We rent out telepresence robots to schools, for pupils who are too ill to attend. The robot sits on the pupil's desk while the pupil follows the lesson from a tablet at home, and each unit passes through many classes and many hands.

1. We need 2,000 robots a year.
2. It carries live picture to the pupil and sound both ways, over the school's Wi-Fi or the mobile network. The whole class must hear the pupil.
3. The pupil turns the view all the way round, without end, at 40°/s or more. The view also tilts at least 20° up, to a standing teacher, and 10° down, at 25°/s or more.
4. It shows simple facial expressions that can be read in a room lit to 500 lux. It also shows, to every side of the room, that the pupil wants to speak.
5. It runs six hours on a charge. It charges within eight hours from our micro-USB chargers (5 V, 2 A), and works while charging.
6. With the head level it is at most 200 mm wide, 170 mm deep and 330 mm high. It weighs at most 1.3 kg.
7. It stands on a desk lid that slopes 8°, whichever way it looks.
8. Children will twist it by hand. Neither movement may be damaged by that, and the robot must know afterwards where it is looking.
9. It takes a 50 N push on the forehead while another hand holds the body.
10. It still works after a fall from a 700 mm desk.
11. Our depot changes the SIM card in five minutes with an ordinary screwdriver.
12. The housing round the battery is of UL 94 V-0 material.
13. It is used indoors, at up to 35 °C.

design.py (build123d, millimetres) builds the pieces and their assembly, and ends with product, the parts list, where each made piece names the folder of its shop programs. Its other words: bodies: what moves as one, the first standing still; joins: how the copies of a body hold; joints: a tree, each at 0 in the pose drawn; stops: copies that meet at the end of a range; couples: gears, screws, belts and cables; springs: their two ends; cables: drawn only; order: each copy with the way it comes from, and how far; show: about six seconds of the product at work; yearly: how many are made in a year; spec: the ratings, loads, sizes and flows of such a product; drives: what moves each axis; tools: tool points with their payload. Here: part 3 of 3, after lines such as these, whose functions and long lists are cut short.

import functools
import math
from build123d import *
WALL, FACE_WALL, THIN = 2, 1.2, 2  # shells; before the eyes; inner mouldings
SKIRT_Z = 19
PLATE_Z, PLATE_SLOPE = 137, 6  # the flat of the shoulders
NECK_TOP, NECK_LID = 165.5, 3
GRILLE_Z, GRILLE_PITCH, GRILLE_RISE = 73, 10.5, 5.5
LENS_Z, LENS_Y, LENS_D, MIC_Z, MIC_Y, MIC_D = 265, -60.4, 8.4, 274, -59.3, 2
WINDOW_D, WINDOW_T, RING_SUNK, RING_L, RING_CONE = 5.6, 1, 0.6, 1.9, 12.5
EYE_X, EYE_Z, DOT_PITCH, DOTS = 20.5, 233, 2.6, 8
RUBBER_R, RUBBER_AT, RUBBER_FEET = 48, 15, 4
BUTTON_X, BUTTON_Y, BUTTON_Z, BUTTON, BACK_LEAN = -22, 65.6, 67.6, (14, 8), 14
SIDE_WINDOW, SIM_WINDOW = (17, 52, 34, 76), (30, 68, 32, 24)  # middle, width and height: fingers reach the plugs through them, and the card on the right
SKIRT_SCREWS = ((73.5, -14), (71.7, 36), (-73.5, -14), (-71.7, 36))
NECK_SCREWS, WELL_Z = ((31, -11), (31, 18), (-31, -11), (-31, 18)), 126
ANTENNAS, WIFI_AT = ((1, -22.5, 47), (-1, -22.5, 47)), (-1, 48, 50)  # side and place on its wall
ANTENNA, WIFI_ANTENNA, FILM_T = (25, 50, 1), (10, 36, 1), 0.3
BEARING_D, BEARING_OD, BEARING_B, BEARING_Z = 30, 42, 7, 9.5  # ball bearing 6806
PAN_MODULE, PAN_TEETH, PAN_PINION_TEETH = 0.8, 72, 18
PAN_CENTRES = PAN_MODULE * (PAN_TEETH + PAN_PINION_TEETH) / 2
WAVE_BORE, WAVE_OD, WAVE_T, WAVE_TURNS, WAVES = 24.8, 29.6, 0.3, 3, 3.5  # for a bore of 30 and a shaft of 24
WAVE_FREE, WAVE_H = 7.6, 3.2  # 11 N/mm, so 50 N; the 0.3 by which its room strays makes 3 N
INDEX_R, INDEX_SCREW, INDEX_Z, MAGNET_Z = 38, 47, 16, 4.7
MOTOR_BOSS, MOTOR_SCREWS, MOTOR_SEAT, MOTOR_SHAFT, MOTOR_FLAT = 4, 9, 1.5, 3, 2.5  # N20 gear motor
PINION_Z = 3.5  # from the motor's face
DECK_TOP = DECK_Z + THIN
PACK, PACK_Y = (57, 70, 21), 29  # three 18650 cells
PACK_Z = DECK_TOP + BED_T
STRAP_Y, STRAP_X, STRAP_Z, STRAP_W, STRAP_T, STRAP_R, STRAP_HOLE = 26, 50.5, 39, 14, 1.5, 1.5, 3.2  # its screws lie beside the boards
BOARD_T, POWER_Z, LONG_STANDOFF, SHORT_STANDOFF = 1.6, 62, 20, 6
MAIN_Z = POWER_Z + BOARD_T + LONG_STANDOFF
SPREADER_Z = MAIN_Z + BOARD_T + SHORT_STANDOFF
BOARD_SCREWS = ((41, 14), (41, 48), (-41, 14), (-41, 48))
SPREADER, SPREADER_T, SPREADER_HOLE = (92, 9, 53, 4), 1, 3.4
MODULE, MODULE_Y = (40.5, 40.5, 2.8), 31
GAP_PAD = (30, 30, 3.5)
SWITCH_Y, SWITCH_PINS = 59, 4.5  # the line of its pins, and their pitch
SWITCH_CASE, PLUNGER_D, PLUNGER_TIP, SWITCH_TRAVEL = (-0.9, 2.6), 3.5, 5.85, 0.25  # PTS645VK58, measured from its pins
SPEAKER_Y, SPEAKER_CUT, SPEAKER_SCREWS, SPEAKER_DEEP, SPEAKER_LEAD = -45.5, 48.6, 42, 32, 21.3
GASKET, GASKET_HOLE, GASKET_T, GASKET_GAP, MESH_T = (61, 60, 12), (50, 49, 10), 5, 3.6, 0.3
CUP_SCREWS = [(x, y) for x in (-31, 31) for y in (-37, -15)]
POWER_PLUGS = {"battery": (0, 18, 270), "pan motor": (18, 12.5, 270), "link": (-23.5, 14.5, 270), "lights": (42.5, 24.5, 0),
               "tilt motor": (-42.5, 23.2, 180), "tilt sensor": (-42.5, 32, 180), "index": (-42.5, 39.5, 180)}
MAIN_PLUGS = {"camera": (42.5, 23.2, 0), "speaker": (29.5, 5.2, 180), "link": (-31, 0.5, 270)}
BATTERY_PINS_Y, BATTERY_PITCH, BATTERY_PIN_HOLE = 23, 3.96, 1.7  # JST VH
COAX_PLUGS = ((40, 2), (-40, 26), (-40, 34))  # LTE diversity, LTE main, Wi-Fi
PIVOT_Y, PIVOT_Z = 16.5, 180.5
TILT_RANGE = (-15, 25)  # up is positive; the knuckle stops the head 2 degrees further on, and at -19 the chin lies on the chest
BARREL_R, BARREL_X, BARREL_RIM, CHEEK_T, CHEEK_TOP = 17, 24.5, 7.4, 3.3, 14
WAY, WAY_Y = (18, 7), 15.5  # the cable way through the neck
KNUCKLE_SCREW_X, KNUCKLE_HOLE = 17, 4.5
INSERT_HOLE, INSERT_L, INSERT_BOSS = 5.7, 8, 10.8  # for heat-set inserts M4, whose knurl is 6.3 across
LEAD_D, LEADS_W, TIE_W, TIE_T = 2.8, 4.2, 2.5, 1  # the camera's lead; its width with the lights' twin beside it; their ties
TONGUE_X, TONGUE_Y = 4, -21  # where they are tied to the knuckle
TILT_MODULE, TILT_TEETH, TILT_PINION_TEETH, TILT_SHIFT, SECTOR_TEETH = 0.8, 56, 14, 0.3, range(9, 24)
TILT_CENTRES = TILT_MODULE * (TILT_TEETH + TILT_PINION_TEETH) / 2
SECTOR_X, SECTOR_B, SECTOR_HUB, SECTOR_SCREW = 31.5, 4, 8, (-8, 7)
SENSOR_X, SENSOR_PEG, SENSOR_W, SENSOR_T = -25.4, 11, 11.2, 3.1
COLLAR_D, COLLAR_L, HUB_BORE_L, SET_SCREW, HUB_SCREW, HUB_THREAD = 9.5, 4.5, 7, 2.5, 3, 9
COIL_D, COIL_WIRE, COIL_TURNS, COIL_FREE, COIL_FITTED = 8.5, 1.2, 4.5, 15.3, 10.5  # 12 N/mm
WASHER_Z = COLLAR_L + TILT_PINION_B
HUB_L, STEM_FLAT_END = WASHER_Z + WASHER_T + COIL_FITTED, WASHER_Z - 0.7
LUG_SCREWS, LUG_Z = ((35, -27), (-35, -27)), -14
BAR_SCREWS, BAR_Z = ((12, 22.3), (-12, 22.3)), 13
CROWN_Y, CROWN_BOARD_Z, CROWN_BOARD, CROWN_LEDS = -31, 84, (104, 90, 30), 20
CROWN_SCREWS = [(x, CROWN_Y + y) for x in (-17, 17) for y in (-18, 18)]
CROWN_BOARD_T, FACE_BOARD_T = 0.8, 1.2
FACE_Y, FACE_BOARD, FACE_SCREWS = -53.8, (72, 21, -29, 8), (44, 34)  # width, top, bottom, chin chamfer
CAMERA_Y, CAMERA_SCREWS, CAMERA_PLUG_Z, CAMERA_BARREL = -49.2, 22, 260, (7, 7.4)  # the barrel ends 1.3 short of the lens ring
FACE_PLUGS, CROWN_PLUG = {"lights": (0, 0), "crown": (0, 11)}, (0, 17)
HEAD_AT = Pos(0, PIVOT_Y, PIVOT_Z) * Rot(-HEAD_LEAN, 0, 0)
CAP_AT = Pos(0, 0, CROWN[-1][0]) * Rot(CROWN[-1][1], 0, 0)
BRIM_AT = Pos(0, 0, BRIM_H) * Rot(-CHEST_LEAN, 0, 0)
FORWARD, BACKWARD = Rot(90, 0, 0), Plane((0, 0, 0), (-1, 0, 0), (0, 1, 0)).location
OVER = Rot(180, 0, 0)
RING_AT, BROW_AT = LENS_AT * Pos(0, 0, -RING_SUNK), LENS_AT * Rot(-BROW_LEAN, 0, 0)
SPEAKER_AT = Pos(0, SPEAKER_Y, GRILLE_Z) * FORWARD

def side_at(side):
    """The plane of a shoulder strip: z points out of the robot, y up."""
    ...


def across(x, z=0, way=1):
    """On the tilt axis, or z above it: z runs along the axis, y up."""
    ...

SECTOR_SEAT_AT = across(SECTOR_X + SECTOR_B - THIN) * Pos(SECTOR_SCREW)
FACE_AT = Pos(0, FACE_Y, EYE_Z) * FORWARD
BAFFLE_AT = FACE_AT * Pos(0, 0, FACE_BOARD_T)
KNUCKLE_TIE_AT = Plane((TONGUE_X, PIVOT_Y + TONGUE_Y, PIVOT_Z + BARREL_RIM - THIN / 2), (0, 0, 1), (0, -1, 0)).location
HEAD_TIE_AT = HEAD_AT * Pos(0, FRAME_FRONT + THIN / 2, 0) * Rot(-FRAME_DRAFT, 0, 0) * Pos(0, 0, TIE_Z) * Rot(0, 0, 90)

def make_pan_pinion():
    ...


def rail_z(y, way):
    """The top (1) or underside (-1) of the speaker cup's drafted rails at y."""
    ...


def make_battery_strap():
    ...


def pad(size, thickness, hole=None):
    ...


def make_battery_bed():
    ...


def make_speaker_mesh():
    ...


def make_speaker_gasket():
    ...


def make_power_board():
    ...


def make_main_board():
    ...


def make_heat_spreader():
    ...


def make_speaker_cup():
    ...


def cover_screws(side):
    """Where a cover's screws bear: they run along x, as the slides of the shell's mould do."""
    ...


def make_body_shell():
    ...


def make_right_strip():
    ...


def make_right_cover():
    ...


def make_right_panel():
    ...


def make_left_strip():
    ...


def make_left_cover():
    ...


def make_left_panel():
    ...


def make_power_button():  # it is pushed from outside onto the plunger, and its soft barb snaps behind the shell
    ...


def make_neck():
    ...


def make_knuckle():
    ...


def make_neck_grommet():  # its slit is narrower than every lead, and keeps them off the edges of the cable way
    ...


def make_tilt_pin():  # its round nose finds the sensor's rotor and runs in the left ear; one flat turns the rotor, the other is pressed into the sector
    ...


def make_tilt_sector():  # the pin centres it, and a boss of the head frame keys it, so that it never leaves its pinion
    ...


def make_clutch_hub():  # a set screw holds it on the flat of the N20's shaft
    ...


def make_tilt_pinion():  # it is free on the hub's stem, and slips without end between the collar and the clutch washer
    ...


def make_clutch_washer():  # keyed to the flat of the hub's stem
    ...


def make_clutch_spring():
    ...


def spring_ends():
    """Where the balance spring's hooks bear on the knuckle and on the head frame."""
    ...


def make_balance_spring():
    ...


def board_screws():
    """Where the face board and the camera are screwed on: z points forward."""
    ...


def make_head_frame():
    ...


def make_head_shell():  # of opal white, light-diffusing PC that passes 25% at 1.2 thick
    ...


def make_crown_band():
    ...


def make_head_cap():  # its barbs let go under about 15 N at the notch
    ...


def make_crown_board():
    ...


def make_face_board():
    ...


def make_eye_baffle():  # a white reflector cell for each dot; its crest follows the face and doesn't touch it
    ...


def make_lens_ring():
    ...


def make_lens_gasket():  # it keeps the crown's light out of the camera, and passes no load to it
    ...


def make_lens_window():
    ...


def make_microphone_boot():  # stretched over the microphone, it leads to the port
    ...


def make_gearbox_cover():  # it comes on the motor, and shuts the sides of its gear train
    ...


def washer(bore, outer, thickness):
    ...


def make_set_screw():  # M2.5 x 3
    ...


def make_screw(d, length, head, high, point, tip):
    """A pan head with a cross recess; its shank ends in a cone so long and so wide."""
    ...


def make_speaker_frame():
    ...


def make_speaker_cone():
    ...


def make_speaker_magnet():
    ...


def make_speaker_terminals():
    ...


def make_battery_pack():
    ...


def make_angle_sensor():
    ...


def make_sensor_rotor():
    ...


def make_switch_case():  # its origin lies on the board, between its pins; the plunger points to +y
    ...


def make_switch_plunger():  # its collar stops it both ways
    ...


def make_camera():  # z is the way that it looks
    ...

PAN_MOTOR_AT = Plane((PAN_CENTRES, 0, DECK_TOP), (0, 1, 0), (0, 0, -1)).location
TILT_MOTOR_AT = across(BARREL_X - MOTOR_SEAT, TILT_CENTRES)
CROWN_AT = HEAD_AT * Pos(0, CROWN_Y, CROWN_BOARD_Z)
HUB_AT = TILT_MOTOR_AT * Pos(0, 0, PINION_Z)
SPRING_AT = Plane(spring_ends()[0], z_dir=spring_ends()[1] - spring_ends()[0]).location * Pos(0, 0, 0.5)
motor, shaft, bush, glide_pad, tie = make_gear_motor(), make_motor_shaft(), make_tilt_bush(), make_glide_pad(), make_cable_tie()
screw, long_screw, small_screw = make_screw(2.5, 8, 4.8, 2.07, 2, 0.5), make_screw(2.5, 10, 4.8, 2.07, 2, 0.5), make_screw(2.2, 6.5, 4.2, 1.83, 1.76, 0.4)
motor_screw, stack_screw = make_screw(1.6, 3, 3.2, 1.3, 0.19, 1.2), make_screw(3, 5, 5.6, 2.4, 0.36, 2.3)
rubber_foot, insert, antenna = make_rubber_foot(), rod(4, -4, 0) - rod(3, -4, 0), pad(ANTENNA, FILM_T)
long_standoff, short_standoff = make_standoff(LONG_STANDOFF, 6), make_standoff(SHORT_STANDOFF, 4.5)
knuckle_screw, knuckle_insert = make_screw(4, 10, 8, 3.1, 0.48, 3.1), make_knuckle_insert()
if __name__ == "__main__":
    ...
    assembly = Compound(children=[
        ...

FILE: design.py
        *[Pos(x, y, POWER_Z) * insert for x, y in BOARD_SCREWS],  # Insert
        PAN_MOTOR_AT * motor,  # Pan motor-1
        PAN_MOTOR_AT * shaft,  # Pan motor shaft-1
        *[PAN_MOTOR_AT * Pos(x * MOTOR_SCREWS / 2, 0, MOTOR_SEAT) * motor_screw for x in (-1, 1)],  # Pan motor screw
        PAN_MOTOR_AT * Pos(0, 0, PINION_Z) * make_pan_pinion(),  # Pan pinion-1
        Pos(0, PACK_Y, DECK_TOP) * make_battery_bed(),  # Battery bed-1
        Pos(0, PACK_Y, PACK_Z) * make_battery_pack(),  # Battery pack-1
        Pos(0, STRAP_Y, STRAP_Z) * make_battery_strap(),  # Battery strap-1
        *[Pos(x, STRAP_Y, STRAP_Z + STRAP_T) * screw for x in (-STRAP_X, STRAP_X)],  # Strap screw
        Pos(0, 0, POWER_Z) * make_power_board(),  # Power board-1
        Pos(BUTTON_X, SWITCH_Y, POWER_Z + BOARD_T) * make_switch_case(),  # Power switch-1
        Pos(BUTTON_X, SWITCH_Y, BUTTON_Z) * BACKWARD * make_switch_plunger(),  # Switch plunger-1
        *[Pos(x, y, POWER_Z + BOARD_T) * long_standoff for x, y in BOARD_SCREWS],  # Long standoff
        Pos(0, 0, MAIN_Z) * make_main_board(),  # Main board-1
        Pos(0, MODULE_Y, MAIN_Z + BOARD_T) * pad((*MODULE[:2], 0.5), MODULE[2]),  # Radio module-1
        Pos(0, MODULE_Y, MAIN_Z + BOARD_T + MODULE[2]) * pad((*GAP_PAD[:2], 1), GAP_PAD[2]),  # Thermal pad-1
        *[Pos(x, y, MAIN_Z + BOARD_T) * short_standoff for x, y in BOARD_SCREWS],  # Short standoff
        Pos(0, 0, SPREADER_Z) * make_heat_spreader(),  # Heat spreader-1
        *[Pos(x, y, SPREADER_Z + SPREADER_T) * stack_screw for x, y in BOARD_SCREWS],  # Stack screw
        SPEAKER_AT * make_speaker_cup(),  # Speaker cup-1
        *[Pos(x, y, rail_z(y, 1)) * screw for x, y in CUP_SCREWS],  # Cup screw
        SPEAKER_AT * make_speaker_frame(),  # Speaker frame-1
        SPEAKER_AT * make_speaker_magnet(),  # Speaker magnet-1
        SPEAKER_AT * make_speaker_cone(),  # Speaker cone-1
        SPEAKER_AT * Rot(0, 0, 180) * make_speaker_terminals(),  # Speaker terminals-1
        *[SPEAKER_AT * Pos(0, 0, 0.8) * at * screw for at in GridLocations(SPEAKER_SCREWS, SPEAKER_SCREWS, 2, 2).locations],  # Speaker screw
        SPEAKER_AT * BRIM_AT * make_speaker_mesh(),  # Speaker mesh-1

        SPEAKER_AT * BRIM_AT * Pos(0, 0, MESH_T) * make_speaker_gasket(),  # Speaker gasket-1
        Location() * make_body_shell(),  # Body shell-1
        *[Pos(x, y, SKIRT_Z - THIN) * OVER * long_screw for x, y in SKIRT_SCREWS],  # Skirt screw
        Pos(BUTTON_X, BUTTON_Y, BUTTON_Z) * BACKWARD * make_power_button(),  # Power button-1
        *[side_at(side) * Pos(side * u, v) * antenna for side, u, v in ANTENNAS],  # Antenna
        side_at(-1) * Pos(-WIFI_AT[1], WIFI_AT[2]) * pad(WIFI_ANTENNA, FILM_T),  # Wi-Fi antenna-1
        side_at(1) * make_right_strip(),  # Right strip-1
        side_at(-1) * make_left_strip(),  # Left strip-1
        side_at(1) * make_right_cover(),  # Right cover-1
        side_at(-1) * make_left_cover(),  # Left cover-1
        *[at * screw for side in (1, -1) for at in cover_screws(side)],  # Cover screw
        side_at(1) * make_right_panel(),  # Right panel-1
        side_at(-1) * make_left_panel(),  # Left panel-1
        Location() * make_neck(),  # Neck-1
        *[Pos(x, y, WELL_Z - WALL) * OVER * screw for x, y in NECK_SCREWS],  # Neck screw
        Pos(0, PIVOT_Y, PIVOT_Z) * make_knuckle(),  # Knuckle-1
        Pos(0, WAY_Y, NECK_TOP + NECK_LID) * make_neck_grommet(),  # Neck grommet-1
        *[Pos(x, WAY_Y, NECK_TOP - NECK_LID) * OVER * knuckle_screw for x in (-KNUCKLE_SCREW_X, KNUCKLE_SCREW_X)],  # Knuckle screw
        *[Pos(x, WAY_Y, NECK_TOP) * OVER * knuckle_insert for x in (-KNUCKLE_SCREW_X, KNUCKLE_SCREW_X)],  # Knuckle insert
        *[across(way * BARREL_X, way=way) * bush for way in (1, -1)],  # Tilt bush
        across(SENSOR_X, way=-1) * make_angle_sensor(),  # Angle sensor-1
        across(SENSOR_X, way=-1) * make_sensor_rotor(),  # Sensor rotor-1
        TILT_MOTOR_AT * motor,  # Tilt motor-1
        TILT_MOTOR_AT * shaft,  # Tilt motor shaft-1
        TILT_MOTOR_AT * make_gearbox_cover(),  # Gearbox cover-1
        *[TILT_MOTOR_AT * Pos(x * MOTOR_SCREWS / 2, 0, MOTOR_SEAT) * motor_screw for x in (-1, 1)],  # Tilt motor screw
        HUB_AT * make_clutch_hub(),  # Clutch hub-1
        HUB_AT * Pos(0, MOTOR_FLAT - MOTOR_SHAFT / 2 + 3, COLLAR_L / 2) * BACKWARD * make_set_screw(),  # Set screw-1
        HUB_AT * Pos(0, 0, COLLAR_L) * make_tilt_pinion(),  # Tilt pinion-1
        HUB_AT * Pos(0, 0, WASHER_Z) * make_clutch_washer(),  # Clutch washer-1
        HUB_AT * Pos(0, 0, HUB_L - COIL_FITTED) * make_clutch_spring(),  # Clutch spring-1
        HUB_AT * Pos(0, 0, HUB_L) * washer(3.2, 9, 0.8),  # Hub washer-1
        HUB_AT * Pos(0, 0, HUB_L + 0.8) * make_screw(3, 8, 5.6, 2.4, 0.36, 2.3),  # Hub screw-1
        across(0) * make_tilt_pin(),  # Tilt pin-1
        across(SECTOR_X) * make_tilt_sector(),  # Tilt sector-1
        SECTOR_SEAT_AT * Pos(0, 0, THIN) * screw,  # Sector screw-1
        SPRING_AT * make_balance_spring(),  # Balance spring-1
        HEAD_AT * make_head_frame(),  # Head frame-1
        HEAD_TIE_AT * tie,  # Cable tie-1
        KNUCKLE_TIE_AT * tie,  # Cable tie-2
        FACE_AT * make_face_board(),  # Face board-1
        *[at * Pos(0, 0, FACE_BOARD_T) * small_screw for at in board_screws()[0]],  # Face screw
        BAFFLE_AT * make_eye_baffle(),  # Eye baffle-1
        Pos(0, CAMERA_Y, LENS_Z) * FORWARD * make_camera(),  # Camera-1
        *[at * Pos(0, 0, 1) * small_screw for at in board_screws()[1]],  # Camera screw
        Pos(0, CAMERA_Y - 1, MIC_Z) * FORWARD * make_microphone_boot(),  # Microphone boot-1
        HEAD_AT * make_head_shell(),  # Head shell-1
        *[HEAD_AT * Pos(x, y, z + THIN) * screw for screws, z in ((LUG_SCREWS, LUG_Z), (BAR_SCREWS, BAR_Z)) for x, y in screws],  # Frame screw
        Pos(0, CAMERA_Y - CAMERA_BARREL[1], LENS_Z) * FORWARD * make_lens_gasket(),  # Lens gasket-1
        RING_AT * make_lens_ring(),  # Lens ring-1
        RING_AT * Pos(0, 0, -WINDOW_T) * make_lens_window(),  # Lens window-1
        CROWN_AT * make_crown_board(),  # Crown board-1
        HEAD_AT * make_crown_band(),  # Crown band-1
        *[HEAD_AT * Pos(x, y, CROWN_BOARD_Z + CROWN_BOARD_T + THIN) * long_screw for x, y in CROWN_SCREWS],  # Crown screw
        CAP_AT * make_head_cap(),  # Head cap-1
    ])


# ================================================================ the product
WHITE, GREY, BLACK = "#f1f1ee plastic", "#a6a7ae plastic", "black plastic"
MADE = {  # what encloses or carries the cells and their circuits is of a V0 grade
    "Foot": ("PC-ABS V0", "#8f9096 plastic"), "Dish": ("PC-ABS V0", GREY), "Glide pad": ("PA6 V0", "white plastic"), "Bearing retainer": ("stainless steel 304", "stainless steel"),
    "Pan wheel": ("acetal (POM)", "white plastic"), "Clutch plate": ("stainless steel 304", "stainless steel"), "Pan pinion": ("acetal (POM)", BLACK),
    "Shim ring": ("stainless steel 304", "stainless steel"),
    "Chassis": ("PA6-GF30 V0", BLACK), "Battery bed": ("foam", "black foam"), "Battery strap": ("aluminium 5052-H32", "aluminium"),
    "Power board": ("FR4", "green"), "Main board": ("FR4", "green"), "Heat spreader": ("aluminium 5052-H32", "aluminium"),
    "Speaker cup": ("ABS V0", BLACK), "Speaker mesh": ("fabric", "#77797a fabric"), "Speaker gasket": ("foam", "#77797a foam"),
    "Body shell": ("ABS V0", WHITE), "Power button": ("TPE V0", "#a6a7ae rubber"), "Right strip": ("PC V0", "#d3d6de plastic"), "Left strip": ("PC V0", "#d3d6de plastic"),
    "Right cover": ("ABS V0", WHITE), "Left cover": ("ABS V0", WHITE), "Right panel": ("PC-ABS V0", "#c4c8cb plastic"), "Left panel": ("PC-ABS V0", "#c4c8cb plastic"),
    "Neck": ("PC-ABS V0", WHITE), "Knuckle": ("PC-ABS", WHITE), "Neck grommet": ("foam", "black foam"),
    "Tilt pinion": ("acetal (POM)", BLACK), "Tilt pin": ("stainless steel 303", "stainless steel"), "Clutch hub": ("brass C360", "brass"),
    "Clutch washer": ("stainless steel 304", "stainless steel"), "Clutch spring": ("spring steel", "bright steel"), "Lens gasket": ("foam", "black foam"),
    "Tilt sector": ("acetal (POM)", "white plastic"), "Balance spring": ("stainless steel 304", "stainless steel"), "Head frame": ("PC-ABS", "#d8d8d8 plastic"),
    "Face board": ("FR4", "white"), "Eye baffle": ("silicone", "white rubber"), "Microphone boot": ("silicone", "black rubber"), "Head shell": ("PC", WHITE),
    "Lens ring": ("ABS", "#1c2430 plastic"), "Lens window": ("acrylic", "clear"), "Crown board": ("FR4", "white"), "Crown band": ("PC", "#c6caf3 plastic"), "Head cap": ("ABS", WHITE)}
STANDARD = {
    "TAPPING 2.5x8": ("Sector screw", "Strap screw", "Cup screw", "Speaker screw", "Cover screw", "Neck screw", "Frame screw"),
    "TAPPING 2.5x10": ("Clutch screw", "Chassis screw", "Skirt screw", "Crown screw"), "TAPPING 2.2x6.5": ("Retainer screw", "Index screw", "Face screw", "Camera screw"),
    "ISO7045 M1.6x3": ("Pan motor screw", "Tilt motor screw"), "ISO7045 M3x5": ("Stack screw",), "INSERT M3x4": ("Insert",), "FOOT 10x2": ("Rubber foot",),
    "MAGNET 4x2": ("Index magnet",), "ISO7045 M3x8": ("Hub screw",), "ISO4026 M2.5x3": ("Set screw",), "ISO7045 M4x10": ("Knuckle screw",)}
BEARING, SPEAKER = "thin section bearing 30 x 42 x 7, radial, 2.9 kN", "full-range loudspeaker 52 x 52 x 32, 8 ohm, 5 W"
PAN_MOTOR, TILT_MOTOR = "micro metal gear motor N20, 5 V, 30 rpm, 0.05 N m, encoder", "micro metal gear motor N20, 5 V, 20 rpm, 0.08 N m, encoder, dust cover"
SWITCH, SENSOR = "tactile switch 6 x 6, right angle, PTS645VK58, 2.6 N", "rotary position sensor 10 kohm, hollow rotor for a 4 mm D shaft, on a carrier with leads"
HEAD_UP, SIDE_OUT = list(Plane(HEAD_AT).z_dir), {side: list(Plane(side_at(side)).z_dir) for side in (1, -1)}
TOP, BELOW, RIGHT, LEFT, FRONT, BACK = [0, 0, 1], [0, 0, -1], [1, 0, 0], [-1, 0, 0], [0, -1, 0], [0, 1, 0]
PIVOT = [0, PIVOT_Y, PIVOT_Z]


def unit(name, material, finish, grams, **more):
    return {"bought": name, "material": material, "finish": finish, "grams": grams, **more}


def thread(male, d, pitch, start, end):
    return {"male": male, "d": d, "pitch": pitch, "from": start, "to": end}


def gear_motor(name):
    return unit(name, "steel", "zinc steel", 10.5, threads=[thread(False, 1.6, 0.35, [x, 0, 0], [x, 0, -1.5]) for x in (-MOTOR_SCREWS / 2, MOTOR_SCREWS / 2)])


def standoff(length, tapped, grams):
    return unit(f"male-female hexagon standoff M3 x {length} + 6, 5.5 across flats, aluminium", "aluminium", "aluminium", grams,
                threads=[thread(True, 3, 0.5, [0, 0, -0.75], [0, 0, -6]), thread(False, 3, 0.5, [0, 0, length], [0, 0, length - tapped])])


def copies(name, count):
    return [f"{name}-{k + 1}" for k in range(count)]


def put(what, way=None, travel=30):
    names = what if isinstance(what, list) else [what if what[0] == "@" else what + "-1"]
    return {"put": names, "from": way, "travel": travel} if way else {"put": names}


def plug_mouth(plugs, name, board_z, way=1, high=1.5):
    """Where a lead leaves (or, against way, enters) a side-entry plug of the stack."""
    x, y, angle = plugs[name]
    out = Vector(1, 0, 0).rotate(Axis.Z, angle)
    return "body", Vector(x, y, board_z + BOARD_T + high) + 3 * out, way * out


def in_neck(x):
    """Up the neck and past the front of the tilt pin."""
    return ("body", (x, WAY_Y, PLATE_Z), TOP), ("body", (x, WAY_Y, NECK_TOP), TOP), ("body", (x, PIVOT_Y - 5.5, PIVOT_Z), (0, -0.45, 1))


def nodding(x):
    """Up the neck, forward over the knuckle's rim and through its tie, and in a slack bow to the tie on the frame's front wall. The bow is 60 long, and spans 44 to 50."""
    lift = (THIN + LEAD_D) / 2
    return (*in_neck(TONGUE_X + x), *[on_frame("body", KNUCKLE_TIE_AT, (lift, -x, z), TOP) for z in (-5, 3)], ("head", (2 + x, -35, 186), (0, -1, 0.2)),
            *[on_frame("head", HEAD_TIE_AT, (lift, -x, z), TOP) for z in (-2, 2)])


def on_frame(body, frame, at, way):
    return body, (frame * Pos(at)).position, (frame * Pos(way)).position - frame.position


def coax(plug_at, side, u, v):
    toward, wall = math.copysign(1, u), side_at(side)
    edge = SIDE_WINDOW[0] + toward * (SIDE_WINDOW[2] / 2 - 5)
    return cable(1.1, "grey", ("body", (*plug_at, MAIN_Z + BOARD_T + 1.3), (side, 0, 0)), on_frame("body", wall, (side * edge, 66, -3), (0, 0, 1)),
                 on_frame("body", wall, (side * (edge + 6 * toward), 65, 2), (side * toward, 0, 0)), on_frame("body", wall, (side * u, v + 12, 0.8), (side * toward, 0, 0)))


def cable(d, colour, *points, aside=(0, 0, 0)):
    """Each point: the body that holds it, where it lies and the way that the cable runs there."""
    return {"d": d, "finish": colour + " rubber", "through": [[body, list(Vector(at) + Vector(aside)), list(way)] for body, at, way in points]}


def twin(d, colour, aside, *points):
    """A lead or bundle, and its black return beside it."""
    return cable(d, colour, *points, aside=aside), cable(d, "black", *points, aside=-Vector(aside))


pieces = {name: {"folder": name.lower().replace(" ", "_"), "material": material, "finish": finish} for name, (material, finish) in MADE.items()}
pieces["Clutch hub"]["threads"] = [thread(False, HUB_SCREW, 0.5, [0, 0, HUB_L], [0, 0, HUB_L - HUB_THREAD]),
                                   thread(False, SET_SCREW, 0.45, [0, COLLAR_D / 2, COLLAR_L / 2], [0, MOTOR_SHAFT / 2, COLLAR_L / 2])]
pieces |= {name: {"bought": size} for size, names in STANDARD.items() for name in names}
pieces |= {
    "Bearing inner ring": unit(BEARING, "bearing steel", "ground steel", 10.2), "Bearing outer ring": unit(BEARING, "bearing steel", "ground steel", 12),
    "Bearing balls": unit(BEARING, "steel balls in a brass cage", "brass", 2.8),
    "Wave washer": unit(f"crest-to-crest wave spring {WAVE_BORE} x {WAVE_OD} x {WAVE_T}, {WAVE_TURNS} turns, {WAVE_FREE} free, 50 N at {WAVE_H}", "spring steel", "bright steel", 1.45, flexible=True),
    "Hub washer": unit("large or penny washer ISO7093 M3, 9 x 0.8, zinc steel", "zinc steel", "zinc steel", 0.35),
    "Knuckle insert": unit(f"heat-set threaded insert M4 x {INSERT_L}, knurled brass, for a moulded hole of {INSERT_HOLE}", "brass", "brass", 1, threads=[thread(False, 4, 0.7, [0, 0, 0], [0, 0, -INSERT_L])]),
    "Tilt bush": unit("flanged plain bush 4 x 5.5 x 4, flange 9.5, plastic", "filled pa6 with solid lubricant", "dark grey plastic", 0.12),
    "Pan motor": gear_motor(PAN_MOTOR), "Pan motor shaft": unit(PAN_MOTOR, "steel", "steel", 1.5),
    "Tilt motor": gear_motor(TILT_MOTOR), "Tilt motor shaft": unit(TILT_MOTOR, "steel", "steel", 1.5), "Gearbox cover": unit(TILT_MOTOR, "PC", BLACK, 0.3),
    "Cable tie": unit("cable tie 2.5 x 100, nylon", "PA6", "white plastic", 0.15, flexible=True),
    "Cord": unit("flat braided nylon cord 3 x 1, 600 long", "PA6", "#77797a fabric", 1.6, flexible=True),
    "Index sensor": unit("Hall switch module 3.3 V, with plug", "FR4", "green plastic", 0.8),
    "Angle sensor": unit(SENSOR, "FR4", "green plastic", 0.9), "Sensor rotor": unit(SENSOR, "PPS", "white plastic", 0.1),
    "Power switch": unit(SWITCH, "PA6", BLACK, 0.4), "Switch plunger": unit(SWITCH, "PA6", BLACK, 0.03),
    "Battery pack": unit("lithium-ion battery pack 1S3P 18650, 3.6 V, 10 Ah, with 8 A protection circuit and thermistor", "lithium-ion cells in a sleeve", "blue plastic", 150),
    "Long standoff": standoff(LONG_STANDOFF, 6, 1.4), "Short standoff": standoff(SHORT_STANDOFF, 4.5, 0.45),
    "Radio module": unit("LTE and Wi-Fi smart module with processor and memory, 3.8 V, 2.5 W", "FR4 under a shield can", "tin", 10),
    "Thermal pad": unit("thermal gap pad 30 x 30 x 3.5, 3 W/mK", "silicone", "grey rubber", 8),
    "Antenna": unit("flexible self-adhesive LTE antenna 50 x 25, 700 to 2700 MHz, with U.FL lead", "polyimide", BLACK, 1.2),
    "Wi-Fi antenna": unit("flexible self-adhesive antenna 36 x 10, 2.4 and 5 GHz, with U.FL lead", "polyimide", BLACK, 0.8),
    "Speaker frame": unit(SPEAKER, "zinc steel", "zinc steel", 67), "Speaker magnet": unit(SPEAKER, "hard ferrite", "black ferrite", 37),
    "Speaker cone": unit(SPEAKER, "paper", "black paper", 1.4, flexible=True), "Speaker terminals": unit(SPEAKER, "tinned brass on fibre board", "tin", 0.4),
    "Camera": unit("USB camera module 13 MP, 5 V, 1 W, with microphone", "FR4", "#14325c plastic", 4)}

HEAD_STEPS = [
    put("Knuckle"), put(copies("Knuckle insert", 2), BELOW, 15), put("Neck grommet", TOP, 50), put(["Tilt bush-1"], RIGHT, 8), put(["Tilt bush-2"], LEFT, 8),
    put(["Angle sensor-1", "Sensor rotor-1"], LEFT, 8), put("Head frame", HEAD_UP, 60),
    {"group": "sector", "steps": [put("Tilt sector"), put("Tilt pin", LEFT, 12)]}, put("@sector", RIGHT, 75), put("Sector screw", RIGHT, 15),
    put(["Tilt motor-1", "Tilt motor shaft-1", "Gearbox cover-1"], LEFT, 80), put(copies("Tilt motor screw", 2), RIGHT, 25),
    {"group": "clutch", "steps": [put("Clutch hub"), *[put(name, RIGHT, 20) for name in ("Tilt pinion", "Clutch washer", "Clutch spring", "Hub washer", "Hub screw")]]},
    put("@clutch", RIGHT, 15), put("Set screw", TOP, 10), put("Balance spring", BACK, 30),
    {"put": copies("Cable tie", 2), "in_place": "tied"},
    {"group": "face", "steps": [put("Face board"), put("Eye baffle", FRONT, 15)]}, put("@face", FRONT, 20), put(copies("Face screw", 4), FRONT, 15),
    put("Camera", FRONT, 20), put(copies("Camera screw", 2), FRONT, 15), put("Microphone boot", FRONT, 15),
    put("Head shell", [-k for k in HEAD_UP], 140), put(copies("Frame screw", 4), HEAD_UP, 130),
    put("Crown board", HEAD_UP, 40), put("Crown band", HEAD_UP, 45), put(copies("Crown screw", 4), HEAD_UP, 35), put("Head cap", list(Plane(CAP_AT).z_dir), 15),
    put("Lens gasket", FRONT, 15), put("Lens ring", FRONT, 15), put("Lens window", FRONT, 15), put("Neck", BELOW, 40), put(copies("Knuckle screw", 2), BELOW, 55)]
ORDER = [
    put("Dish"), put(copies("Glide pad", 3), BELOW, 15), put(["Bearing outer ring-1", "Bearing inner ring-1", "Bearing balls-1"], TOP),
    put("Bearing retainer", TOP), put(copies("Retainer screw", 3), TOP), put("Index sensor", TOP), put("Index screw", TOP),
    {"group": "foot", "steps": [put("Foot"), put("Index magnet", TOP)]}, put("@foot", BELOW),
    put("Pan wheel", TOP), put("Shim ring", TOP), put("Wave washer", TOP), put("Clutch plate", TOP), put(copies("Clutch screw", 3), TOP), put("Cord", TOP),
    {"group": "chassis", "steps": [put("Chassis"), put(copies("Insert", 4), TOP), put(["Pan motor-1", "Pan motor shaft-1"], TOP, 50),
                                   put(copies("Pan motor screw", 2), BELOW), put("Pan pinion", BELOW)]},
    put("@chassis", TOP), put(copies("Chassis screw", 4), TOP, 50),
    put("Battery bed", TOP, 50), put("Battery pack", TOP, 50), put("Battery strap", TOP, 50), put(copies("Strap screw", 2), TOP, 50),
    {"group": "power board", "steps": [put("Power board"), put(["Power switch-1", "Switch plunger-1"], TOP)]}, put("@power board", TOP), put(copies("Long standoff", 4), TOP),
    {"group": "main board", "steps": [put("Main board"), put("Radio module", TOP)]}, put("@main board", TOP), put(copies("Short standoff", 4), TOP),
    put("Thermal pad", TOP), put("Heat spreader", TOP), put(copies("Stack screw", 4), TOP),
    {"group": "speaker", "steps": [put("Speaker cup"), put(["Speaker frame-1", "Speaker magnet-1", "Speaker cone-1", "Speaker terminals-1"], FRONT, 55),
                                   put(copies("Speaker screw", 4), FRONT), put("Speaker mesh", FRONT), put("Speaker gasket", FRONT)]},
    put("@speaker", TOP, 70), put(copies("Cup screw", 4), TOP, 80),
    {"group": "head", "steps": HEAD_STEPS},
    {"group": "shell", "steps": [put("Body shell"), put("@head", TOP), put(copies("Neck screw", 4), BELOW, 125)]},
    put("@shell", TOP, 110), put(copies("Skirt screw", 4), BELOW), put("Power button", BACK, 15),
    put("Antenna", SIDE_OUT[1]), put(["Antenna-2", "Wi-Fi antenna-1"], SIDE_OUT[-1]),
    put("Right strip", SIDE_OUT[1]), put("Right cover", SIDE_OUT[1]), put(["Cover screw-1", "Cover screw-2"], RIGHT), put("Right panel", SIDE_OUT[1]),
    put("Left strip", SIDE_OUT[-1]), put("Left cover", SIDE_OUT[-1]), put(["Cover screw-3", "Cover screw-4"], LEFT), put("Left panel", SIDE_OUT[-1]),
    put(copies("Rubber foot", RUBBER_FEET), BELOW)]

# Rails: USB 5 V, 1.8 A, from the micro-B socket through its fuse to a switching charger. It feeds the system rail first, so the robot runs on its mains adapter
#   with empty cells; the rest, up to 2 A, fills the pack in 6 hours, and the charge ends by its current or its timer.
#   Battery 3.6 V, 10 Ah, protected at 8 A: feeds the system rail through a 10 A plug and fuse and the charger's 6 A switch, which the button closes and the controller opens.
#   3.9 V, 2.3 A, from the main board's buck-boost converter: radio module and amplifier, 2 A at peaks, and the camera's 5 V converter, 0.2 A behind a 0.5 A PTC. It takes 3.1 A by the link cable, which bears 6.
#   5 V, 1.3 A, from the boost converter, which has a 2.5 A fuse before its 3 A coil and diode: motor bridge, which limits its own outputs, and lights, 0.5 A behind a 0.75 A PTC.
#   3.3 V, 0.1 A, from the regulator, which limits its current: controller, encoders and sensors.
#   All peaks together take 5.5 A from the cells at 3.3 V. Down to 3.2 V they give 33 Wh, which is 6.6 hours at 5 W.
# Pan motor and its encoder: bridge A (1 A; the motor stalls at 0.4 A) and two timer inputs, by the pan motor cable.
# Tilt motor and its encoder: bridge B and two timer inputs, by the tilt motor cable.
# Index sensor: a controller input, by the index cable. Angle sensor: an analogue input, by the tilt sensor cable.
# Eyes and crown: controller, by the lights cable and the crown lead. Camera and microphone: the module's USB port. Speaker: the amplifier.
# Software is loaded behind the right cover: a service lead takes the camera's plug, and a clip the main board's seven service pads.
# There is no brake, fan or stop button: the power button, a stall or the watchdog puts the bridge to sleep.
MAIN_TOP, EYE_PLUG_Y = MAIN_Z + BOARD_T + 4.3, FACE_Y + 4.3
CABLES = [
    *[cable(d, colour, ("body", (POWER_PLUGS["battery"][0], -2, PACK_Z + PACK[2]), TOP), plug_mouth(POWER_PLUGS, "battery", POWER_Z, -1, 4), aside=(x, 0, 0))
      for d, colour, x in ((2, "red", -BATTERY_PITCH), (2, "black", 0), (1.3, "white", BATTERY_PITCH))],
    *twin(1.3, "red", (0.5, -0.5, 0), ("body", (PAN_CENTRES - 5, -2, DECK_TOP + 26.5), LEFT), plug_mouth(POWER_PLUGS, "pan motor", POWER_Z, -1)),
    cable(1.6, "blue", ("body", (-4.6, INDEX_R, INDEX_Z + 2.7), LEFT), ("body", (-31, 28, 20), (-1, -1, 0)), ("body", (-45, 2, 20), FRONT), ("body", (-45, -10, DECK_TOP), TOP),
          ("body", (-52, 10, 50), (-0.3, 1, 0.4)), ("body", (-56, 30, 58), (0, 1, 0.5)), plug_mouth(POWER_PLUGS, "index", POWER_Z, -1)),
    *[cable(2.4, colour, plug_mouth(POWER_PLUGS, "link", POWER_Z, 1, 3), ("body", (-39, -11.5, 78), TOP), plug_mouth(MAIN_PLUGS, "link", MAIN_Z, -1, 3), aside=(x, 0, 0))
      for colour, x in (("white", -6), ("black", 1), ("red", 7))],
    *twin(1, "red", (0.45, 0, 0.3), ("body", (0, SPEAKER_Y + 19.5, GRILLE_Z + SPEAKER_LEAD), BACK), ("body", (0, -8.5, GRILLE_Z + SPEAKER_LEAD), BACK), ("body", (14, 2, 98), RIGHT),
          ("body", (*MAIN_PLUGS["speaker"][:2], MAIN_TOP), BELOW)),
    *[coax(plug_at, *antenna_at) for plug_at, antenna_at in zip(COAX_PLUGS, (*ANTENNAS, WIFI_AT))],
    *twin(1.3, "red", (0, 0.7, 0), plug_mouth(POWER_PLUGS, "tilt motor", POWER_Z), ("body", (-55, 22, 78), TOP), ("body", (-44, 16, 104), (1, 0, 0.6)), ("body", (-18, 14, 112), (1, 0, 0.3)),
          *in_neck(-3), ("body", (-3.6, PIVOT_Y - 3, PIVOT_Z + TILT_CENTRES - 5), TOP)),
    cable(1.4, "blue", plug_mouth(POWER_PLUGS, "tilt sensor", POWER_Z), ("body", (-55, 33, 78), TOP), ("body", (-44, 24, 106), (1, -0.3, 0.6)), ("body", (-21, 18, 115), (1, 0, 0.3)),
          *in_neck(-6.5), ("body", (-13, 9, 194), (-0.5, 0, 1)), ("body", (-20.5, 11, 200.5), LEFT), ("body", (SENSOR_X - 0.5, 13, PIVOT_Z + CHEEK_TOP), BELOW)),
    cable(LEAD_D, "grey", plug_mouth(MAIN_PLUGS, "camera", MAIN_Z), ("body", (54.5, 25, 96), TOP), ("body", (43, 24, 106), (-1, -0.1, 0.1)), ("body", (14, 18, 108), (-1, -0.3, 0.4)),
          *nodding((LEAD_D - LEADS_W) / 2), ("head", (-4, -34.5, 244), (0, 0.2, 1)), ("head", (0, CAMERA_Y + 4.3, CAMERA_PLUG_Z), FRONT)),
    *twin(LEAD_D / 2, "white", (0, 0.7, 0.7), plug_mouth(POWER_PLUGS, "lights", POWER_Z), ("body", (55, 21, 78), TOP), ("body", (44, 16, 104), (-1, 0, 0.6)), ("body", (21, 15, 112), (-1, 0, 0.3)),
          *nodding(LEAD_D / 2), ("head", (1, -41, 226), TOP), ("head", (0, EYE_PLUG_Y, EYE_Z + FACE_PLUGS["lights"][1]), FRONT)),
    *twin(1.2, "white", (0.7, 0, 0), ("head", (0, EYE_PLUG_Y, EYE_Z + FACE_PLUGS["crown"][1]), BACK), ("head", (4, -22, 245), BACK), on_frame("head", CROWN_AT, (4, -7, -7), TOP),
          on_frame("head", CROWN_AT, (1, 1, 5), BACK), on_frame("head", CROWN_AT, (0, CROWN_PLUG[1] - 4, CROWN_BOARD_T + 2.5), BACK))]

product = {
    "name": "Telepresence robot",
    "yearly": 2000,
    "pieces": pieces,
    "bodies": {  # the pan wheel and the tilt pinion are held by friction, and slip when a hand forces the joint
        "foot": ["Foot-1", *copies("Rubber foot", RUBBER_FEET), "Index magnet-1", "Bearing inner ring-1", "Pan wheel-1", "Shim ring-1", "Wave washer-1", "Clutch plate-1", *copies("Clutch screw", 3), "Cord-1"],
        "body": ["Dish-1", "Bearing outer ring-1", "Bearing balls-1", *copies("Glide pad", 3), "Bearing retainer-1", *copies("Retainer screw", 3), "Index sensor-1", "Index screw-1",
                 "Chassis-1", *copies("Chassis screw", 4), *copies("Insert", 4), "Pan motor-1", *copies("Pan motor screw", 2),
                 "Battery bed-1", "Battery pack-1", "Battery strap-1", *copies("Strap screw", 2), "Power board-1", "Power switch-1", *copies("Long standoff", 4),
                 "Main board-1", "Radio module-1", "Thermal pad-1", *copies("Short standoff", 4), "Heat spreader-1", *copies("Stack screw", 4),
                 "Speaker cup-1", *copies("Cup screw", 4), "Speaker frame-1", "Speaker magnet-1", "Speaker cone-1", "Speaker terminals-1", *copies("Speaker screw", 4),
                 "Speaker mesh-1", "Speaker gasket-1", "Body shell-1", *copies("Skirt screw", 4), *copies("Antenna", 2), "Wi-Fi antenna-1",
                 *[f"{side} {piece}-1" for side in ("Right", "Left") for piece in ("strip", "cover", "panel")], *copies("Cover screw", 4),
                 "Neck-1", *copies("Neck screw", 4), "Knuckle-1", "Neck grommet-1", *copies("Knuckle screw", 2), *copies("Knuckle insert", 2), *copies("Tilt bush", 2),
                 "Angle sensor-1", "Tilt motor-1", "Gearbox cover-1", *copies("Tilt motor screw", 2), "Balance spring-1", "Cable tie-2"],
        "head": ["Head frame-1", "Tilt pin-1", "Sensor rotor-1", "Tilt sector-1", "Sector screw-1", "Cable tie-1",
                 "Face board-1", *copies("Face screw", 4), "Eye baffle-1", "Camera-1", *copies("Camera screw", 2), "Microphone boot-1",
                 "Head shell-1", *copies("Frame screw", 4), "Lens gasket-1", "Lens ring-1", "Lens window-1", "Crown board-1", "Crown band-1", *copies("Crown screw", 4), "Head cap-1"],
        "pan pinion": ["Pan pinion-1", "Pan motor shaft-1"],
        "tilt pinion": ["Tilt pinion-1", "Tilt motor shaft-1", "Clutch hub-1", "Set screw-1", "Clutch washer-1", "Clutch spring-1", "Hub washer-1", "Hub screw-1"],
        "button": ["Power button-1", "Switch plunger-1"]},
    "joins": [
        *[[name, "Foot-1", "glue"] for name in copies("Rubber foot", RUBBER_FEET)], ["Index magnet-1", "Foot-1", "glue"], ["Bearing outer ring-1", "Dish-1", "press"],
        *[[name, "Dish-1", "snap"] for name in copies("Glide pad", 3)], ["Neck grommet-1", "Knuckle-1", "glue"], ["Cable tie-1", "Head frame-1", "tie"], ["Cable tie-2", "Knuckle-1", "tie"], ["Cord-1", "Clutch plate-1", "tie"],
        *[[name, "Chassis-1", "press"] for name in copies("Insert", 4)], *[[name, "Knuckle-1", "press"] for name in copies("Knuckle insert", 2)],  # they are knurled and melted in
        ["Pan pinion-1", "Pan motor shaft-1", "press"], ["Tilt sector-1", "Tilt pin-1", "press"], ["Power button-1", "Switch plunger-1", "press"],
        *[[name, "Knuckle-1", "press"] for name in copies("Tilt bush", 2)], ["Lens gasket-1", "Camera-1", "glue"], ["Eye baffle-1", "Face board-1", "snap"],
        ["Battery bed-1", "Chassis-1", "glue"], ["Power switch-1", "Power board-1", "solder"], ["Radio module-1", "Main board-1", "solder"],
        ["Thermal pad-1", "Radio module-1", "glue"],  # it clings by its own tack, and the spreader squeezes it
        ["Speaker mesh-1", "Speaker cup-1", "glue"], ["Speaker gasket-1", "Speaker mesh-1", "glue"], *[[name, "Body shell-1", "glue"] for name in (*copies("Antenna", 2), "Wi-Fi antenna-1")],
        ["Right panel-1", "Right cover-1", "glue"], ["Left panel-1", "Left cover-1", "glue"],  # on tape that peels off again
        ["Lens ring-1", "Head shell-1", "glue"], ["Lens window-1", "Lens ring-1", "glue"], ["Head cap-1", "Crown band-1", "snap"]],
    "joints": [
        {"name": "pan", "type": "hinge", "on": "foot", "moves": "body", "at": [0, 0, BEARING_Z + BEARING_B / 2], "axis": TOP},
        {"name": "tilt", "type": "hinge", "on": "body", "moves": "head", "at": PIVOT, "axis": LEFT, "range": list(TILT_RANGE)},
        {"name": "pan pinion", "type": "hinge", "on": "body", "moves": "pan pinion", "at": [PAN_CENTRES, 0, DECK_TOP], "axis": TOP},
        {"name": "tilt pinion", "type": "hinge", "on": "body", "moves": "tilt pinion", "at": list(TILT_MOTOR_AT.position), "axis": LEFT},
        {"name": "button", "type": "slide", "on": "body", "moves": "button", "at": [BUTTON_X, BUTTON_Y, BUTTON_Z], "axis": FRONT, "range": [0, SWITCH_TRAVEL]}],
    "stops": [{"joint": "button", "at": end, "between": ["Switch plunger-1", "Power switch-1"]} for end in (0, SWITCH_TRAVEL)],
    "couples": [{"follows": "pan pinion", "drive": "pan", "ratio": PAN_TEETH / PAN_PINION_TEETH, "between": ["Pan pinion-1", "Pan wheel-1"]},
                {"follows": "tilt pinion", "drive": "tilt", "ratio": -TILT_TEETH / TILT_PINION_TEETH, "between": ["Tilt pinion-1", "Tilt sector-1"]}],
    "springs": [{"copy": "Balance spring-1", "from": ["body", list(spring_ends()[0])], "to": ["head", list(spring_ends()[1])]},
                {"copy": "Clutch spring-1", "from": ["tilt pinion", list((HUB_AT * Pos(0, 0, HUB_L - COIL_FITTED)).position)], "to": ["tilt pinion", list((HUB_AT * Pos(0, 0, HUB_L)).position)]}],
    # All machine screws come with a dry nylon patch: a liquid locker would crack the mouldings.
    # Both motors are geared 4 to 1. The clutches set the peaks: the pan's slips at 50 N x 0.2 x (16 + 13.5) mm.
    # After a slip the controller finds the pan by its index; the angle sensor reads the head itself.
    "drives": [{"joint": "pan", "by": ["Pan motor-1", "Pan motor shaft-1"], "rated": 0.15, "peak": 0.3, "speed": 45},
               {"joint": "tilt", "by": ["Tilt motor-1", "Tilt motor shaft-1"], "rated": 0.25, "peak": 0.35, "speed": 30}],
    "tools": [{"on": "Lens window-1", "at": list(RING_AT.position), "payload_kg": 0}],
    "cables": CABLES,
    "order": ORDER,
    "show": [{"light": True, "seconds": 0.5}, {"move": {"pan": 50, "tilt": 20}, "seconds": 1.3}, {"move": {"tilt": -12}, "seconds": 1.1},
             {"move": {"pan": -40, "tilt": 22}, "seconds": 2}, {"move": {"pan": 0, "tilt": 0}, "seconds": 1.1}],
    "spec": {"size": [180, 149, 296], "grams": 1000, "volts": 5, "watts": 5, "run_hours": 6,  # size and watts are estimates
             "loads": [{"on": "Head shell-1", "newtons": 50, "way": BACK, "at": [0, LENS_Y, LENS_Z - 10]}]},  # a hand on the forehead, while the other holds the body
}
